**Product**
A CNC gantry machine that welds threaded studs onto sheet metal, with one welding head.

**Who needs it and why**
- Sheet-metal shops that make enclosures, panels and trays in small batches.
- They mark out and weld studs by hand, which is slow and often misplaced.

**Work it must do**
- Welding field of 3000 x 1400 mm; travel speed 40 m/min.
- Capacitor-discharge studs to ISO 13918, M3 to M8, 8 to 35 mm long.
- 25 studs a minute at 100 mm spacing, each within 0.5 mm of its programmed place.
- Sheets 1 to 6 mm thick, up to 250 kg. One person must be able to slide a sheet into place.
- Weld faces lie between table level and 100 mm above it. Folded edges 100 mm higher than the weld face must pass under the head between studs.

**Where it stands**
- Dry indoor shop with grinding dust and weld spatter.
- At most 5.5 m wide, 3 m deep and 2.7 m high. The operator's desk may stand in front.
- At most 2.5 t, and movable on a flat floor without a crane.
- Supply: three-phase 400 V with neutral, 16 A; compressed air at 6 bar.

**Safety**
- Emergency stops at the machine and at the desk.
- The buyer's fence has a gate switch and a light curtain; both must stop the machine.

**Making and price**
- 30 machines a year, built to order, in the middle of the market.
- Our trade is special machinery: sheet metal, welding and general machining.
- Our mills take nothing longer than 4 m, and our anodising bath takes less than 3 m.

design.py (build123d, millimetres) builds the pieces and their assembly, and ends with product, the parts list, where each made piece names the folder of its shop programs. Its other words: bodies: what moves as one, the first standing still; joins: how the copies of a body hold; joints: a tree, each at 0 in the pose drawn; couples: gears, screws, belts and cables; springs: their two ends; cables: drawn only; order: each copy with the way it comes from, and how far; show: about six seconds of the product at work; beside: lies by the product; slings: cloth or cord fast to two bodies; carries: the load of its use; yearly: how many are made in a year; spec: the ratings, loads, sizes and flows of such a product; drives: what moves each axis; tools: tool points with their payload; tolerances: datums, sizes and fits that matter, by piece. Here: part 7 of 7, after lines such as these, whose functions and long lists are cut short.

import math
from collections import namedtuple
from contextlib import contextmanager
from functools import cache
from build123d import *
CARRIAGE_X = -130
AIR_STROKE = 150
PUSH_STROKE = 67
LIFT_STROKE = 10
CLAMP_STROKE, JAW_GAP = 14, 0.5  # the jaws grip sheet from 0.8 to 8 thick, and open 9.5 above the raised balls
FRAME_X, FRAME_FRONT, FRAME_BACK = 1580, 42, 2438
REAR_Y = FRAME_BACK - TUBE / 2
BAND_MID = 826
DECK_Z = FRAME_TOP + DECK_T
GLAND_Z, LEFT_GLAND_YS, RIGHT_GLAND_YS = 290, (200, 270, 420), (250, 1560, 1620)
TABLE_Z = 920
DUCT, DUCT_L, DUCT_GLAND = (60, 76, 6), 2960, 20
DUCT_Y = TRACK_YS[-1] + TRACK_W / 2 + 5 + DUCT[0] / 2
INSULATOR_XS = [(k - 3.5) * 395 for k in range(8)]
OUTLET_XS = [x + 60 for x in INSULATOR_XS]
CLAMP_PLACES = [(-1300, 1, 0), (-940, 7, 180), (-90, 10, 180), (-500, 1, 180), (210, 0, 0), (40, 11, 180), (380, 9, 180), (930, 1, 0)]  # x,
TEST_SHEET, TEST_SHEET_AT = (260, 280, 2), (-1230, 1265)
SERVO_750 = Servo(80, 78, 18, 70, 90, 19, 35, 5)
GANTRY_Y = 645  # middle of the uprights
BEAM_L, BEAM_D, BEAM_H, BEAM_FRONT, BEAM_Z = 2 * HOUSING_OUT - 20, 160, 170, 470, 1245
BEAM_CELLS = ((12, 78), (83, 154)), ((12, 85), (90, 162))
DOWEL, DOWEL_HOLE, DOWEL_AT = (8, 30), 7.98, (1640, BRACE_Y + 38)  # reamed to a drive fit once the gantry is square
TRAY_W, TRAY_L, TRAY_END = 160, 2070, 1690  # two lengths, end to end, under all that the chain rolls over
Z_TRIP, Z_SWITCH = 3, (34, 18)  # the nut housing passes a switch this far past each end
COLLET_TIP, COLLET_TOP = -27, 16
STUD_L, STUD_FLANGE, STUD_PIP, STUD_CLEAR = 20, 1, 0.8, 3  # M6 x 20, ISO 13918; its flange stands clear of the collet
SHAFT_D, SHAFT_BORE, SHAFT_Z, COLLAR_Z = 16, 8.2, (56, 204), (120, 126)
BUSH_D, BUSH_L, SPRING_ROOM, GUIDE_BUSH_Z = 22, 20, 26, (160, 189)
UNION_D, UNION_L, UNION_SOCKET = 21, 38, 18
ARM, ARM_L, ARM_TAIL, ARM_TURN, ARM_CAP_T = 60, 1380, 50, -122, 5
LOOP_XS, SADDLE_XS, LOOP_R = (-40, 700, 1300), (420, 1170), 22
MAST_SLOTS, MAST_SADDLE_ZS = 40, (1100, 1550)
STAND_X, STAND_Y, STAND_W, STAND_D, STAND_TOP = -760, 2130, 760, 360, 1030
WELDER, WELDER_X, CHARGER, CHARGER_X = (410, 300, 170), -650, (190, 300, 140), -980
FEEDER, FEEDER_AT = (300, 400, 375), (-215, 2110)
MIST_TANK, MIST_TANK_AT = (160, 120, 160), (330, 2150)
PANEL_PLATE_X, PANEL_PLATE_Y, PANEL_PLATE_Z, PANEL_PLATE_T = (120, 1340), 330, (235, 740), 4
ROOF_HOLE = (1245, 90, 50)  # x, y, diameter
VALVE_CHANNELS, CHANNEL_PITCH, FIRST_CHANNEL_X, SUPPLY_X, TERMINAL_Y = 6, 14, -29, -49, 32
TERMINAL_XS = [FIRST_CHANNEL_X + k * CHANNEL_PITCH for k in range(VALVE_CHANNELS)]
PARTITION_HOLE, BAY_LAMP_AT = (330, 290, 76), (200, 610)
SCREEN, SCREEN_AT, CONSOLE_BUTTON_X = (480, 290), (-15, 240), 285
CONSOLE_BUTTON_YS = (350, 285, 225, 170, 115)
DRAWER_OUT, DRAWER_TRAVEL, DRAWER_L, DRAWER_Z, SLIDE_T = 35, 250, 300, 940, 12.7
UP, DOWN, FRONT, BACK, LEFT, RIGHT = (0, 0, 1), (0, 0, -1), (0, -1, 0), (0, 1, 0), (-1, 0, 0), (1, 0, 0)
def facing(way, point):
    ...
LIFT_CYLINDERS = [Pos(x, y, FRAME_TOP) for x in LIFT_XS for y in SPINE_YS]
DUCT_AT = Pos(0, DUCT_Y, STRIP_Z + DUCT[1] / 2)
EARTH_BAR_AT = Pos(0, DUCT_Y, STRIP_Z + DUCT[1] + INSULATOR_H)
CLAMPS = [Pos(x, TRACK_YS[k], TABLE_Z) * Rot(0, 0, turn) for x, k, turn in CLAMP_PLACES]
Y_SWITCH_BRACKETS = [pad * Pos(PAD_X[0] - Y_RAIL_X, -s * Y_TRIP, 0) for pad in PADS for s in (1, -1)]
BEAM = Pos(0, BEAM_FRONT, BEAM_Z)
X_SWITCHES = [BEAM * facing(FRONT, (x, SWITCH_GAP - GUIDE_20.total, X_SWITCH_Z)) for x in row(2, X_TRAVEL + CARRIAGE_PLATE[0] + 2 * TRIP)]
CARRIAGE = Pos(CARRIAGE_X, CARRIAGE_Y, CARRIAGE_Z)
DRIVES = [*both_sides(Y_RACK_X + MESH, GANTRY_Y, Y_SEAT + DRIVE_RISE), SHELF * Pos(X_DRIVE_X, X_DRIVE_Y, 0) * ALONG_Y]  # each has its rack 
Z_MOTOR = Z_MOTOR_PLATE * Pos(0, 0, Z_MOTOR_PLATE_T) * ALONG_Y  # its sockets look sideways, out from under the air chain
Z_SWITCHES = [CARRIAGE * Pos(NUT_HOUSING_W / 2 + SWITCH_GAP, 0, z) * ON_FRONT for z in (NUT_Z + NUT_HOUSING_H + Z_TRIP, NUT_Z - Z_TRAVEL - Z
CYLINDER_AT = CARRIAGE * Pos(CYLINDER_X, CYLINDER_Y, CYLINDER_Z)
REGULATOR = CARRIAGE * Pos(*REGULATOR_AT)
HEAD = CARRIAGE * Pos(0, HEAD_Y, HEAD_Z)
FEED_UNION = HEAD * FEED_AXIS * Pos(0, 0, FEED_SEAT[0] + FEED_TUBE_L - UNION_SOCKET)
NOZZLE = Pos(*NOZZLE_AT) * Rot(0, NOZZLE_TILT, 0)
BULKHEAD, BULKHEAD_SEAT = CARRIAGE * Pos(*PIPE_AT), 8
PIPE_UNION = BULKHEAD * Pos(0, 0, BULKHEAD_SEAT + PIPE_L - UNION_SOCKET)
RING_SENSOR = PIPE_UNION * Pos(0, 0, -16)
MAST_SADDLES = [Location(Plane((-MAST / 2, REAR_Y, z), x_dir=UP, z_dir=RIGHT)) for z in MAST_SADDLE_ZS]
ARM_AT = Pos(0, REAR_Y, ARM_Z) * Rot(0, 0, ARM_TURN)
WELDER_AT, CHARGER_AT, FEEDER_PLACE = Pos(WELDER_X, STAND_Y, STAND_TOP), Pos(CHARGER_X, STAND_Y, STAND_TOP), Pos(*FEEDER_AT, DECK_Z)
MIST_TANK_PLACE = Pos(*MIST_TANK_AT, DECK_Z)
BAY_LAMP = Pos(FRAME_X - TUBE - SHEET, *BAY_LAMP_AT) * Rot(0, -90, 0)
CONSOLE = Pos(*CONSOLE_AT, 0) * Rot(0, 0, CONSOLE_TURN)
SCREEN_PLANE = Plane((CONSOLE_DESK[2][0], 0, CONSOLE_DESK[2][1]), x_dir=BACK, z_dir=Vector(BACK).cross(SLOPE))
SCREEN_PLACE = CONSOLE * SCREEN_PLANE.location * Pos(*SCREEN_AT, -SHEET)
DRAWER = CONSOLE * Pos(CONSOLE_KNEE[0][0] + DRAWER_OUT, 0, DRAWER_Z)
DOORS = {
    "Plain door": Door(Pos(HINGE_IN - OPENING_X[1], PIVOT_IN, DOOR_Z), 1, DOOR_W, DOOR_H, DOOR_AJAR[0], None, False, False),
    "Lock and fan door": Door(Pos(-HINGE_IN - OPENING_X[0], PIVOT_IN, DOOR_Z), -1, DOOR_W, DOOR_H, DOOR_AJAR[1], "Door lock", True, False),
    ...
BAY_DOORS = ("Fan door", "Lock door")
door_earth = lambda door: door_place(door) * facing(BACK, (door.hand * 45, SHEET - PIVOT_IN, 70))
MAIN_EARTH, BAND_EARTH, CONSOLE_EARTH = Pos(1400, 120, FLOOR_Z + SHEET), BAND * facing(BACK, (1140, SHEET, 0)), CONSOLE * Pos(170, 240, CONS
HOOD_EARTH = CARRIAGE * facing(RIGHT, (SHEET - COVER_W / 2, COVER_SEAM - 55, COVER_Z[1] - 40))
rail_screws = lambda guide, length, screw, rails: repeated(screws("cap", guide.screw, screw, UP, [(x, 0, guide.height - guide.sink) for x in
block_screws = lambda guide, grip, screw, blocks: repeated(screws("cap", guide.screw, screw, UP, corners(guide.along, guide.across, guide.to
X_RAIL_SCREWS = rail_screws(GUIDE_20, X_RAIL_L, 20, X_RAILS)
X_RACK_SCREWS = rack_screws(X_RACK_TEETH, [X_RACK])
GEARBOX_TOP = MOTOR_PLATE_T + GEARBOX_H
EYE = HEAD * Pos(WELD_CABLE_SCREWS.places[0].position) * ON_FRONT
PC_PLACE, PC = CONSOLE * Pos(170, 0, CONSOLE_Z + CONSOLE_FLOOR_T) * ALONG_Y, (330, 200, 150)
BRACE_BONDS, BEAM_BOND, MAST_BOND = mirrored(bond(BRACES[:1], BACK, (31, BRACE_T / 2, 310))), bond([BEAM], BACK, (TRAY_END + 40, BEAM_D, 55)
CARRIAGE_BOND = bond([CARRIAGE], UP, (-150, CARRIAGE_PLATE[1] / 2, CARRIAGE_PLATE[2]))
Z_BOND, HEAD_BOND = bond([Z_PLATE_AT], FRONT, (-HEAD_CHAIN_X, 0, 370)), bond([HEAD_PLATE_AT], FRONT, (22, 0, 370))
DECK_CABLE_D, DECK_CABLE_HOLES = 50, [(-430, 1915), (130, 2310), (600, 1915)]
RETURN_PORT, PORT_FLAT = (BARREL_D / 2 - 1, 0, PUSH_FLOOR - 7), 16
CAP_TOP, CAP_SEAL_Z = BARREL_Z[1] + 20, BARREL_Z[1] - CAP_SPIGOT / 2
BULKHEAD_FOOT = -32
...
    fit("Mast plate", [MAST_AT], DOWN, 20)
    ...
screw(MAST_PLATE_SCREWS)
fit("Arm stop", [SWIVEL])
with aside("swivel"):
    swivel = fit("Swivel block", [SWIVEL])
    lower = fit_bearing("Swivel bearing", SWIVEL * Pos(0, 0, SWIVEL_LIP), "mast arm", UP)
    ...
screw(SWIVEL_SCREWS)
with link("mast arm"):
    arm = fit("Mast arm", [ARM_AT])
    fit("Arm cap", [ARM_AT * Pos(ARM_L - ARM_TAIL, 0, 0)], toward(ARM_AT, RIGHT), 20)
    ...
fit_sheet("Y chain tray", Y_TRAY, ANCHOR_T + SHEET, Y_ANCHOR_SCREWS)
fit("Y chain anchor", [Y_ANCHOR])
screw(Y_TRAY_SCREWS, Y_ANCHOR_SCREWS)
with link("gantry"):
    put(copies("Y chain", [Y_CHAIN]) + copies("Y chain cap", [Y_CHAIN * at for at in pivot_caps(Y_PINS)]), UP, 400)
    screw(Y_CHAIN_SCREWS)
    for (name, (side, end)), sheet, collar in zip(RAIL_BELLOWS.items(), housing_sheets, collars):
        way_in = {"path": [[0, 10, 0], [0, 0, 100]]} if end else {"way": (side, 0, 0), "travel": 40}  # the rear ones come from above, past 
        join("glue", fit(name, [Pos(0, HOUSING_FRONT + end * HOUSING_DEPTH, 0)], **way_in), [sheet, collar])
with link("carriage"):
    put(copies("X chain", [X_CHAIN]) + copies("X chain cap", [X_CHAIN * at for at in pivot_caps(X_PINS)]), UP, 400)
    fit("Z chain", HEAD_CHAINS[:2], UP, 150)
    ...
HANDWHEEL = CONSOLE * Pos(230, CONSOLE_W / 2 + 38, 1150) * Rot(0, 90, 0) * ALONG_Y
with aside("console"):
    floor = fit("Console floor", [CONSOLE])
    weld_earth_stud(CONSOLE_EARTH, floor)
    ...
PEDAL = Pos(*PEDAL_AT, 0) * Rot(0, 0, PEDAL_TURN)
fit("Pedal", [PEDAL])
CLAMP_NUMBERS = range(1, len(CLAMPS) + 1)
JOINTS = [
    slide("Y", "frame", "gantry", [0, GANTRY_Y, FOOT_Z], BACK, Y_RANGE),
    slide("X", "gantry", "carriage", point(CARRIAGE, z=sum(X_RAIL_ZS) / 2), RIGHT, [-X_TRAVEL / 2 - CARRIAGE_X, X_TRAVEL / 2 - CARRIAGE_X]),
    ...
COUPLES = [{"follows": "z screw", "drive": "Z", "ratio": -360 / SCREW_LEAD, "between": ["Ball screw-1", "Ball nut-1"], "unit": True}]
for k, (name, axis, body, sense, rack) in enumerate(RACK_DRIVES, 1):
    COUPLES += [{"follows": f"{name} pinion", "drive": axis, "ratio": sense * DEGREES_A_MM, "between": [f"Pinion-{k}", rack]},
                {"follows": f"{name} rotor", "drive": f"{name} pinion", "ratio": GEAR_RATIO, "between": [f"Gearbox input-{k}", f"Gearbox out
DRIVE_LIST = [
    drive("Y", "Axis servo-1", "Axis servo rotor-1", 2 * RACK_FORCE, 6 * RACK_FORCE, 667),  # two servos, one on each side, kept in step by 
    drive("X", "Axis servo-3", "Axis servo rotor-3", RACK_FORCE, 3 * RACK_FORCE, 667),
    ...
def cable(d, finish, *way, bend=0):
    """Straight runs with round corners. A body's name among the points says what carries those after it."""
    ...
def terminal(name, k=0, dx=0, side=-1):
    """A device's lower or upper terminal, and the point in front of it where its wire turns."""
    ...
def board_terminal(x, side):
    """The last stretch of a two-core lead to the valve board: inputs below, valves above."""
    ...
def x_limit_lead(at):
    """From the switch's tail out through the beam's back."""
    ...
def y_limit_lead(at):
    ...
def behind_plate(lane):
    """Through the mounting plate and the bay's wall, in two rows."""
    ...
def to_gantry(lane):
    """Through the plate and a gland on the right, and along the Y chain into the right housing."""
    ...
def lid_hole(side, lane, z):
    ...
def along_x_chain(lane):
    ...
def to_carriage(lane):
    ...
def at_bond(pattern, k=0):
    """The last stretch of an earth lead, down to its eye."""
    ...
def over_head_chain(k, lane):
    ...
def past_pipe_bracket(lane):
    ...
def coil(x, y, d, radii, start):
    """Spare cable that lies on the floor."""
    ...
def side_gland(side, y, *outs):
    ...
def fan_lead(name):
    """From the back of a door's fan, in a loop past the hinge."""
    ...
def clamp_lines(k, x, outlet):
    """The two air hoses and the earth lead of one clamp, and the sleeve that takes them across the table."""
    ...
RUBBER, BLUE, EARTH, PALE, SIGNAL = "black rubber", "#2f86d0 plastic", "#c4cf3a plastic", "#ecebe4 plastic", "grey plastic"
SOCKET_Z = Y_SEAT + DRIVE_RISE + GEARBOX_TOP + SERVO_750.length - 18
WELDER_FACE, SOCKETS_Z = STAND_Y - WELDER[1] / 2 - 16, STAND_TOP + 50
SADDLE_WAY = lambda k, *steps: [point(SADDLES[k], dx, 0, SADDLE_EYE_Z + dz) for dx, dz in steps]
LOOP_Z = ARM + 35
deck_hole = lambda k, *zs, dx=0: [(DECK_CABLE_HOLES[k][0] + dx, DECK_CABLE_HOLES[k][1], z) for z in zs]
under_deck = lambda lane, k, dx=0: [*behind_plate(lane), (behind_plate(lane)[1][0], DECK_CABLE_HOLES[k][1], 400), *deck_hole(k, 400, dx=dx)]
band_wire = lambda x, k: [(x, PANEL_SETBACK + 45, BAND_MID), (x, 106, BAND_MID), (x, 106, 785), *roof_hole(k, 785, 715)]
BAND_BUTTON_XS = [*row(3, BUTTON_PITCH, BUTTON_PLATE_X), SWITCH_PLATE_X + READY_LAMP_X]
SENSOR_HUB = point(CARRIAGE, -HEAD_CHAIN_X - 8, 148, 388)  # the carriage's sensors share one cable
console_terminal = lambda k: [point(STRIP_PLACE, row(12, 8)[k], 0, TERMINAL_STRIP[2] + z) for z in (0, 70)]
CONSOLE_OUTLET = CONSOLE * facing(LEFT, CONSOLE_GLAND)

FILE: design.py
CABLES = [
    # mains and the bay
    cable(15, RUBBER, (2250, 500, 9), (1750, -150, 9), *coil(1290, -210, 15, (260, 230, 200), 30), (1900, 30, 40), *side_gland(1, RIGHT_GLAND_YS[0], 260, 90, -55), (FRAME_X - 85, *PARTITION_HOLE[:2]), (1400, *PARTITION_HOLE[:2]),
          (1400, 106, 400), (ROOF_HOLE[0] + 3, ROOF_HOLE[1], 600), (ROOF_HOLE[0] + 3, ROOF_HOLE[1], BAND_MID - 22), bend=170),
    cable(10, RUBBER, (ROOF_HOLE[0] - 10, ROOF_HOLE[1], BAND_MID - 20), (ROOF_HOLE[0] - 10, ROOF_HOLE[1], 640), *terminal("Mains filter", side=1)[::-1]),
    cable(10, RUBBER, *terminal("Mains filter"), (1170, 190, 500), *terminal("Breaker row", dx=81)[::-1]),
    cable(10, RUBBER, *terminal("Breaker row", dx=27), (1060, 170, 510), *terminal("Contactor", side=1)[::-1]),
    *[cable(6, RUBBER, *terminal("Contactor", dx=18 * (k % 3 - 1)), (900, 120, 480 + 8 * k), (480, 120, 730), *terminal("Servo drive", k, side=1)[::-1]) for k in range(4)],
    cable(6, RUBBER, *terminal("Breaker row", dx=-81), *terminal("Power supply", side=1)[::-1]),

    cable(5, BLUE, *terminal("Power supply", dx=-27), (730, 230, 470), *terminal("Motion controller", dx=63)[::-1]),
    cable(5, BLUE, *terminal("Power supply", dx=27), (880, 175, 340), *terminal("Safety relay", dx=-18)[::-1]),
    cable(5, BLUE, *terminal("Safety relay", dx=36), *terminal("Contactor")[::-1]),  # delayed
    cable(4, BLUE, *terminal("Safety relay", dx=-36), *board_terminal(SUPPLY_X, -1)),
    cable(4, BLUE, *terminal("Safety relay"), (700, 150, 345), *terminal("Dump valve", dx=-18, side=1)[::-1]),
    cable(4, SIGNAL, *terminal("Dump valve", dx=18, side=1), *terminal("Motion controller", dx=-63)[::-1]),  # pressure switch
    *[cable(3, SIGNAL, *terminal("Motion controller", dx=-27), *board_terminal(x, -1)) for x in TERMINAL_XS],
    *[cable(3, SIGNAL, *terminal("Valve island", dx=18 * (k - 1), side=1), *board_terminal(x, 1)) for k, x in enumerate(TERMINAL_XS)],
    cable(6, SIGNAL, *terminal("Motion controller", dx=-63, side=1), (470, 125, 690), *terminal("Servo drive", 3, 18, 1)[::-1]),
    cable(4, SIGNAL, *terminal("Safety relay", dx=-36, side=1), (500, 135, 560), *terminal("Servo drive", 3, 18)[::-1]),  # safe torque off and brake, delayed
    cable(4, SIGNAL, *terminal("Safety relay", dx=-18, side=1), (500, 125, 550), *terminal("Servo drive", 3, 18)[::-1]),  # quick stop
    *[cable(6, SIGNAL, *terminal("Servo drive", k + 1, -18, side), *terminal("Servo drive", k, 18, side)[::-1]) for k in range(3) for side in (1, -1)],  # they go on from drive to drive
    *[cable(5, EARTH, *way, point(MAIN_EARTH, 0, 0, 60), point(MAIN_EARTH, z=12)) for way in (
        [*side_gland(1, RIGHT_GLAND_YS[0], -5, -55), (FRAME_X - 85, *PARTITION_HOLE[:2]), (1420, *PARTITION_HOLE[:2]), (1390, 260, 300)],
        [(1250, PANEL_PLATE_Y - 6, 395.5), (1250, 250, 330)], [point(BAND_EARTH, z=12), *band_wire(BAND_EARTH.position.X, 2)[1:], (1370, 90, 500)],
        [*at_bond(MAST_BOND)[::-1], *deck_hole(1, 815, dx=-12), *under_deck(26, 1, -12)[::-1], (900, 95, 335)],
        *[[name.lower(), point(door_earth(DOORS[name]), z=12), point(door_earth(DOORS[name]), z=50), "frame", point(DOORS[name].frame, 50 * DOORS[name].hand, 80, 30)] for name in BAY_DOORS])],
    cable(4, EARTH, point(MAIN_EARTH, z=12), point(MAIN_EARTH, z=70), (900, 90, 325), *to_gantry(10), (1640, GANTRY_Y + 100, 1130), *at_bond(BRACE_BONDS)),
    cable(4, EARTH, "gantry", *at_bond(BRACE_BONDS)[::-1], lid_hole(1, 10, 1130), lid_hole(1, 10, 1310), *at_bond(BEAM_BOND)),
    cable(4, EARTH, "gantry", *at_bond(BEAM_BOND)[::-1], (TRAY_END + 10, 639, 1270), (-2020, 639, 1270), (-2020, 680, 1350), (-2020, 834, 1350), lid_hole(-1, 10, 1350), lid_hole(-1, 10, 1130), *at_bond(BRACE_BONDS, 1)),
    cable(4, EARTH, "gantry", *at_bond(BEAM_BOND)[::-1], *along_x_chain(10), point(CARRIAGE, -120, 90, 400), point(CARRIAGE, -215, 25, 410), point(CARRIAGE, -232, 10, 480), point(CARRIAGE, -200, 10, 535), *at_bond(CARRIAGE_BOND), bend=60),
    cable(4, EARTH, "carriage", *at_bond(CARRIAGE_BOND)[::-1], point(CARRIAGE, -185, -20, 505), point(HOOD_EARTH, z=45), point(HOOD_EARTH, z=12)),
    cable(4, EARTH, "carriage", *at_bond(CARRIAGE_BOND)[::-1], point(CARRIAGE, -165, 100, 500), *over_head_chain(0, -16), "z slide", *at_bond(Z_BOND)),
    cable(4, EARTH, "carriage", *at_bond(CARRIAGE_BOND)[::-1], point(CARRIAGE, -165, 110, 500), *over_head_chain(2, -20), "head", *at_bond(HEAD_BOND)),
    cable(4, SIGNAL, *fan_lead("Fan door"), (700, 100, 340), *terminal("Power supply", dx=-45)[::-1]),
    cable(4, SIGNAL, *fan_lead("Lock and fan door"), (-130, 420, GLAND_Z), *behind_plate(19)[::-1], *terminal("Power supply", dx=45)[::-1]),
    cable(4, SIGNAL, point(BAY_LAMP, -23, 0, 10), point(BAY_LAMP, -250, 0, 14), (1000, 150, 330), *terminal("Power supply", dx=9)[::-1]),
    cable(5, SIGNAL, *terminal("Safety relay", side=1), (1000, 106, 715), *band_wire(BAND_BUTTON_XS[0], 3)[::-1]),  # the stop loop, to the band's button,
    cable(5, SIGNAL, *band_wire(BAND_BUTTON_XS[0], 5), (800, 96, 500), behind_plate(16)[0]),  # and on into the console cable
    *[cable(5, SIGNAL, *band_wire(x, k), (900, 106, 715), *terminal("Motion controller", side=1)[::-1]) for x, k in zip(BAND_BUTTON_XS[1:], (6, 7, 1))],
    # servos
    cable(8, RUBBER, *terminal("Servo drive", 0), *to_gantry(0), (1740, GANTRY_Y + 46, SOCKET_Z), point(DRIVES[0], 10, 46, SOCKET_Z - DRIVES[0].position.Z)),
    cable(8, RUBBER, *terminal("Servo drive", 1), *to_gantry(1), lid_hole(1, 1, 1100), lid_hole(1, 1, 1290), (TRAY_END + 20, 648, 1270), (-2000, 648, 1270), (-2000, 690, 1340), (-2000, 825, 1340),
          lid_hole(-1, 5, 1340), lid_hole(-1, 5, 1100), (-1740, GANTRY_Y - 46, SOCKET_Z), point(DRIVES[1], 10, 46, SOCKET_Z - DRIVES[1].position.Z)),
    cable(8, RUBBER, *terminal("Servo drive", 2), *to_carriage(2), point(DRIVES[2], 150, -68, 270), point(DRIVES[2], 0, 48, 270), point(DRIVES[2], 0, 48, GEARBOX_TOP + SERVO_750.length + 14)),
    cable(8, RUBBER, *terminal("Servo drive", 3), *to_carriage(3), point(Z_MOTOR, 200, 58, 107), point(Z_MOTOR, 45, 58, 107), point(Z_MOTOR, 10, 36, 107)),
    # air and signals to the head
    cable(6, BLUE, *terminal("Valve island", dx=-90), *to_carriage(4), *over_head_chain(0, 8), "z slide", point(CYLINDER_AT, -30, -95, CHECK_PORT[2]), *[point(CYLINDER_AT * facing(FRONT, CHECK_PORT), z=CHECK_VALVE[1] + z) for z in (30, 0)]),
    cable(6, BLUE, *terminal("Valve island", dx=-72), *to_carriage(5), *over_head_chain(1, -8), "z slide", point(REGULATOR, 50, 0, -170), point(REGULATOR, 10, -45, -110), point(REGULATOR, 50, -20, 20), point(REGULATOR, 20, 0, 20)),
    cable(6, BLUE, "z slide", point(REGULATOR, -20, -10, 20), point(REGULATOR, -28, -12, 20), point(REGULATOR, -28, -42, 20), point(CYLINDER_AT, 0, -106, CYLINDER_PORT_ZS[1]), point(CYLINDER_AT, 0, -34, CYLINDER_PORT_ZS[1])),
    cable(4, BLUE, "z slide", point(CYLINDER_AT, 0, -45, CYLINDER_PORT_ZS[1]), point(CYLINDER_AT, 0, -45, CHECK_PORT[2] + CHECK_VALVE[0] / 2)),  # opens the check valve
    cable(6, BLUE, *terminal("Valve island", dx=-54), *to_carriage(6), *over_head_chain(2, -15), "plunger", point(HEAD, 0, 0, CAP_TOP + 70), point(HEAD, z=CAP_TOP + 19)),
    cable(6, BLUE, *terminal("Valve island", dx=-36), *to_carriage(7), *past_pipe_bracket(-9), "plunger", point(HEAD, 75, 10, 365), *[point(HEAD * facing(RIGHT, RETURN_PORT), z=z) for z in (65, 19)]),
    cable(6, BLUE, *terminal("Valve island", dx=-18), *to_carriage(9), *past_pipe_bracket(15), point(HEAD, 95, 30, 360), *[point(HEAD * NOZZLE * facing(RIGHT, SPRAY_AIR_PORT), z=z) for z in (30, 0)]),
    cable(5, SIGNAL, *terminal("Motion controller", dx=-81), *to_carriage(8), SENSOR_HUB),
    cable(4, SIGNAL, "carriage", *over_head_chain(0, -8), "z slide", point(CYLINDER_AT, -40, -50, 30), point(CYLINDER_AT, -11, -11, 60)),  # reed switches
    cable(3, RUBBER, "carriage", SENSOR_HUB, *over_head_chain(2, 20), "head", point(BULKHEAD, 8, 12, -128), point(BULKHEAD, 30, 5, -128), point(BULKHEAD, 30, 10, 10), point(BULKHEAD, 12, 0, 50), point(RING_SENSOR, 12, 0, -28)),
    *[cable(4, SIGNAL, "carriage", point(at, Z_SWITCH[0], 0, 9), point(at, Z_SWITCH[0] + 8, 0, 9), point(CARRIAGE, 80, -9, 525), point(CARRIAGE, 75, 90, 525), SENSOR_HUB) for at in Z_SWITCHES],
    # weld current, studs and mist go up the mast, behind all that the gantry sweeps
    cable(12, RUBBER, (WELDER_X - 60, WELDER_FACE, SOCKETS_Z), (WELDER_X - 60, WELDER_FACE - 90, SOCKETS_Z), (WELDER_X - 60, WELDER_FACE - 90, DECK_Z + 30), (WELDER_X - 60, REAR_Y, DECK_Z + 30),
          point(MAST_SADDLES[0], DECK_Z + 30 - MAST_SADDLE_ZS[0], 0, SADDLE_EYE_Z), point(MAST_SADDLES[1], 130, 0, SADDLE_EYE_Z), "mast arm",
          *SADDLE_WAY(0, (-130, -480), (-70, 0), (70, 0), (150, -330), (375, -700), (600, -330)), *SADDLE_WAY(1, (-70, 0), (70, 0), (110, -500), (130, -880)),
          "carriage", point(CARRIAGE, -200, 560, 60), point(CARRIAGE, 0, 420, 300), *over_head_chain(2, 0), "head", point(HEAD, -85, 30, 420), point(HEAD, -68, -25, 330), "plunger", point(EYE, 0, 120, 3.5), point(EYE, 0, 38, 3.5), bend=160),
    cable(12, RUBBER, (WELDER_X + 60, WELDER_FACE, SOCKETS_Z), (WELDER_X + 60, WELDER_FACE - 70, SOCKETS_Z), (INSULATOR_XS[2], DUCT_Y, SOCKETS_Z), point(EARTH_BAR_AT, INSULATOR_XS[2], 0, 11)),
    # the stud hose, 12 x 8, goes through all three loops and hangs in a bight: 3 m from the arm's tip, where the far corners need 2.6
    cable(12, PALE, point(FEEDER_PLACE, FEEDER[0] / 2 - 25, FEEDER[1] / 2 - 25, FEEDER[2] - BOWL_H + 30), (-90, 2285, 1300), (-130, 2480, 1600), (110, 2540, 1900), "mast arm", point(ARM_AT, -220, -6, LOOP_Z - 150),
          point(ARM_AT, -190, -6, LOOP_Z), point(ARM_AT, 1500, -6, LOOP_Z), point(ARM_AT, 1560, -30, -250), (-690, 1060, 1620), "carriage", (-540, 780, 1640), (-500, 640, 2090), (-260, 430, 2300),
          "head", point(PIPE_UNION, z=UNION_L + 110), point(PIPE_UNION, z=UNION_L), bend=300),
    cable(12, PALE, "head", point(BULKHEAD, z=BULKHEAD_FOOT), point(BULKHEAD, z=BULKHEAD_FOOT - 70), "plunger", point(HEAD, -85, 0, 290), point(FEED_UNION, z=UNION_L + 50), point(FEED_UNION, z=UNION_L), bend=200),
    cable(6, PALE, point(MIST_TANK_PLACE, -40, 0, MIST_TANK[2]), point(MIST_TANK_PLACE, -40, 0, MIST_TANK[2] + 120), (90, 2280, 1400), (85, 2440, 1900), "mast arm", point(ARM_AT, -160, 10, LOOP_Z - 60), point(ARM_AT, -110, 10, LOOP_Z),
          point(ARM_AT, 1420, 10, LOOP_Z), point(ARM_AT, 1440, 0, -800), "carriage", point(CARRIAGE, -200, 520, 90), point(CARRIAGE, 60, 400, 300), *past_pipe_bracket(9),
          point(HEAD, 70, 25, 360), point(HEAD, 62, 20, 200), *[point(HEAD * NOZZLE, z=SPRAY_VALVE_H + z) for z in (40, 0)], bend=120),
    # rear deck
    cable(10, RUBBER, *terminal("Contactor", dx=18, side=1), *under_deck(22, 0, -10), *deck_hole(0, 990, dx=-10), (CHARGER_X, 1900, 990), (CHARGER_X, 1900, STAND_TOP + 20), (CHARGER_X, STAND_Y - CHARGER[1] / 2, STAND_TOP + 20)),
    cable(10, RUBBER, (CHARGER_X + CHARGER[0] / 2, STAND_Y, SOCKETS_Z), (WELDER_X - WELDER[0] / 2, STAND_Y, SOCKETS_Z)),
    cable(7, SIGNAL, *terminal("Motion controller", dx=9), *under_deck(11, 0, 10), *deck_hole(0, SOCKETS_Z, dx=10), (WELDER_X + 130, 1915, SOCKETS_Z), (WELDER_X + 130, WELDER_FACE, SOCKETS_Z)),
    cable(5, SIGNAL, *terminal("Safety relay", dx=18), (700, 110, 335), *under_deck(23, 0), *deck_hole(0, SOCKETS_Z + 10), (WELDER_X + 130, 1915, SOCKETS_Z + 10), (WELDER_X + 130, WELDER_FACE, SOCKETS_Z + 10)),  # the welder's stop input
    cable(8, RUBBER, *terminal("Breaker row", dx=-45), *under_deck(12, 1), *deck_hole(1, 860), (40, 2200, 860), point(FEEDER_PLACE, FEEDER[0] / 2, 90, 102)),
    cable(6, BLUE, *terminal("Valve island", dx=54), *under_deck(20, 1, 9), *deck_hole(1, 830, dx=9), (40, 2170, 830), point(FEEDER_PLACE, FEEDER[0] / 2, 60, 72)),  # escapement and blast
    cable(6, BLUE, *terminal("Valve island", dx=72), *under_deck(21, 2, -11), *deck_hole(2, 830, dx=-11), point(MIST_TANK_PLACE, 160, 0, 72), point(MIST_TANK_PLACE, MIST_TANK[0] / 2, 0, 72)),
    *[cable(6, BLUE, *terminal("Valve island", dx=dx), *under_deck(lane, 2, u), *deck_hole(2, DUCT_AT.position.Z, dx=u), point(DUCT_AT, DECK_CABLE_HOLES[2][0] + u, u - 9), point(DUCT_AT, OUTLET_XS[5] + u, u - 9, 8),
            point(DUCT_AT, OUTLET_XS[5] + u, -DUCT[0] / 2 + 10, 12), bend=24) for dx, lane, u in ((0, 13, 3.2), (18, 24, -3.2))],  # the clamps shut, and open
    *[cable(6, BLUE, *[point(DUCT_AT, x, u - 9, 8) for x in (OUTLET_XS[0], OUTLET_XS[-1])]) for u in (3.2, -3.2)],  # along the duct, with a tee for each clamp
    *[cable(6, BLUE, *terminal("Valve island", dx=36), *behind_plate(14), point(at, 110, 100, -200), point(at, 110, 0, 8), point(at, LIFT_BODY[0] / 2 + 16, 0, 8)) for at in LIFT_CYLINDERS],
    *[line for k, x, outlet in zip(sorted(range(len(CLAMPS)), key=lambda k: CLAMP_PLACES[k][0]), INSULATOR_XS, OUTLET_XS) for line in clamp_lines(k, x, outlet)],
    # limit switches; those of X join the sensors' cable in the right housing
    *[cable(4, SIGNAL, *x_limit_lead(at), *way, lid_hole(1, 8, 1350), lid_hole(1, 8, 1100)) for at, way in zip(X_SWITCHES, ([(-1750, 657, 1270), (TRAY_END + 20, 657, 1270)], []))],
    *[cable(4, SIGNAL, *y_limit_lead(at), *way, *terminal("Motion controller", dx=27)[::-1]) for at, way in zip(Y_SWITCH_BRACKETS, (
        [(1420, 430, 790), (1420, 430, 600), *behind_plate(15)[::-1]], [*deck_hole(2, 790, dx=12), *under_deck(15, 2, 12)[::-1]],
        [(-1300, 1870, 790), *deck_hole(0, 790), *under_deck(15, 0)[::-1]], [(-1420, 430, 790), (-1420, 430, 600), *behind_plate(15)[::-1]]))],
    # console, pedal, guard and air supply
    cable(14, RUBBER, *console_terminal(0), point(CONSOLE_OUTLET, z=-70), point(CONSOLE_OUTLET, z=130), point(CONSOLE, -130, 520, 10), *coil(-1900, 40, 14, (190, 165), 230), (-1800, 180, 200),
          *side_gland(-1, LEFT_GLAND_YS[0], 110, -150), (-1300, 420, GLAND_Z), *behind_plate(16)[::-1], *terminal("Motion controller", dx=45)[::-1], bend=120),
    cable(5, SIGNAL, behind_plate(16)[0], (850, 115, 335), *terminal("Safety relay", dx=18, side=1)[::-1]),  # the console cable's cores that close the stop loop,
    cable(6, RUBBER, behind_plate(16)[0], (900, 105, 350), *terminal("Breaker row", dx=-9)[::-1]),  # and for the computer
    cable(5, EARTH, point(CONSOLE_OUTLET, z=-40), point(CONSOLE_EARTH, z=60), point(CONSOLE_EARTH, z=12)),
    cable(5, RUBBER, point(HANDWHEEL, 0, -80, -20), point(CONSOLE, 200, 350, 900), point(CONSOLE, 60, 350, 200), point(CONSOLE, -70, 350, 170), point(CONSOLE_OUTLET, z=90), point(CONSOLE_OUTLET, z=-70), *console_terminal(2)[::-1]),
    cable(8, RUBBER, *console_terminal(4), point(PC_PLACE, PC[0] / 2 + 35, 30, 87), point(PC_PLACE, PC[0] / 2, 30, 87)),  # the computer's mains and data
    cable(9, RUBBER, point(PEDAL, -90, 0, 35), point(PEDAL, -150, 0, 30), *coil(-1670, 170, 9, (150, 135, 120), -30)[:-2], (-1800, 280, 170), *side_gland(-1, LEFT_GLAND_YS[1], 130, -150), (-1300, 440, GLAND_Z),
          *behind_plate(17)[::-1], *terminal("Motion controller", dx=81)[::-1], bend=100),
    cable(20, RUBBER, (-2500, 900, 11), (-2150, 600, 11), (-1900, 440, 120), *side_gland(-1, LEFT_GLAND_YS[2], 170, -150), (-1300, 470, GLAND_Z), (400, 470, GLAND_Z + 20), bend=200),
    cable(10, BLUE, (400, 470, GLAND_Z + 20), *behind_plate(18)[::-1], *terminal("Dump valve", dx=18)[::-1]),  # out of the conduit come the air
    cable(6, SIGNAL, (400, 470, GLAND_Z + 20), *behind_plate(25)[::-1], (850, 105, 345), *terminal("Safety relay", dx=36, side=1)[::-1]),  # and the fence's lead
    cable(10, BLUE, *terminal("Dump valve", dx=-18), *terminal("Valve island", dx=90)[::-1]),
    cable(6, RUBBER, point(PC_PLACE, 0, 40, PC[2]), point(PC_PLACE, 0, 60, 900), point(SCREEN_PLACE, 0, -60, -90), point(SCREEN_PLACE, 0, -60, -36)),
    cable(4, RUBBER, point(PC_PLACE, 40, 0, PC[2]), point(CONSOLE, 170, 40, DRAWER_Z + 30), "drawer", point(DRAWER, -DRAWER_L, 0, 15), point(DRAWER, -170, 0, 10)),
    *[cable(4, SIGNAL, *console_terminal(k), point(CONSOLE, 90, 240, 1000), *[point(CONSOLE * SCREEN_PLANE.location, CONSOLE_BUTTON_X, y, z) for z in (-85, -47)]) for k, y in enumerate(CONSOLE_BUTTON_YS, 7)],
]

WELD_X, WELD_Y = TEST_SHEET_AT[0] - CARRIAGE_X, TEST_SHEET_AT[1] - HEAD.position.Y
WELD_PLUNGE, STUD_OUT = 2, STUD_CLEAR + STUD_FLANGE + STUD_PIP  # the stud touches within the air cylinder's cushion
WELD_Z = TABLE_Z + TEST_SHEET[2] + STUD_OUT - WELD_PLUNGE - HEAD.position.Z - COLLET_TIP + AIR_STROKE
WELD = [{"move": {"air slide": WELD_PLUNGE - AIR_STROKE}, "seconds": 0.5}, {"move": {"air slide": -AIR_STROKE, "plunge": WELD_PLUNGE}, "seconds": 0.1}, {"move": {"air slide": 0, "plunge": 0}, "seconds": 0.5}]
all_clamps = lambda z: {f"clamp {k}": z for k in CLAMP_NUMBERS}

OUTER_HOLES_X, OUTER_HOLES_POSITION = 1250, 0.7  # toward the beam's ends, the holes for rails and rack are held closer than a jig usually does
BEAM_TOLERANCES = {  # from its underside, its front and a dowel
    "datums": [[0, BEAM_D / 2, 0], [0, 0, BEAM_H / 2], [DOWEL_AT[0], DOWEL_AT[1] - BEAM_FRONT, BEAM_CELLS[1][0][0] / 2]],
    "features": [{"at": point(BEAM.inverse() * at, z=4 - pattern.length), "position": OUTER_HOLES_POSITION}
                 for pattern in (X_RAIL_SCREWS, X_RACK_SCREWS) for at in pattern.places if abs(at.position.X) > OUTER_HOLES_X],
}

product = {
    "name": "CNC gantry stud welder RC-Z-1-3014",
    "yearly": 30,
    "pieces": PIECES,
    "bodies": BODIES,
    "joins": JOINS,
    "joints": JOINTS,
    "couples": COUPLES,
    "drives": DRIVE_LIST,
    "tools": [{"on": "Collet-1", "at": point(HEAD, z=COLLET_TIP), "payload_kg": 0.02}],
    "springs": [{"copy": "Gun spring-1", "from": ["plunger", point(HEAD, z=COLLAR_Z[1])], "to": ["head", point(HEAD, z=GUIDE_BUSH_Z[0])]}],
    "slings": [[f"{side} beam bellows-1", "gantry", "carriage"] for side in ("Left", "Right")] + [[f"{name}-1", "frame", "gantry"] for name in RAIL_BELLOWS],
    "cables": CABLES,
    "order": ORDER,
    "beside": ["Console floor-1", "Pedal-1"],
    "carries": [{"on": [f"Table strip-{k}" for k in range(1, len(PLACES["Table strip"]) + 1)], "newtons": 2500}],
    "tolerances": {"Beam": BEAM_TOLERANCES},
    "show": [
        {"move": {"ball lift": LIFT_STROKE}, "seconds": 0.3},
        {"move": {"ball lift": 0, **all_clamps(-CLAMP_STROKE)}, "seconds": 0.4},
        {"move": {"X": WELD_X + 60, "Y": WELD_Y - 60}, "seconds": 1.8},
        {"move": {"Z": WELD_Z, "load stud": -PUSH_STROKE}, "seconds": 0.6},
        *WELD,
        {"move": {"X": WELD_X + 110, "Y": WELD_Y + 40, "load stud": 0}, "seconds": 0.3},
        {"move": {"load stud": -PUSH_STROKE}, "seconds": 0.2},
        *WELD,
        {"move": {"X": 0, "Y": 0, "Z": 0, "load stud": 0, **all_clamps(0)}, "seconds": 1.8},
    ],
    "spec": {
        "grams": 2_000_000,
        "volts": 400,
        "watts": 5000,
        "loads": [{"in": "Clamp body-1", "bar": 6}, {"in": "Gun cylinder-1", "bar": 6}, {"on": "Mast arm-1", "newtons": 100, "way": list(DOWN), "at": point(ARM_AT, LOOP_XS[-1], 0, ARM)}],
    },
}
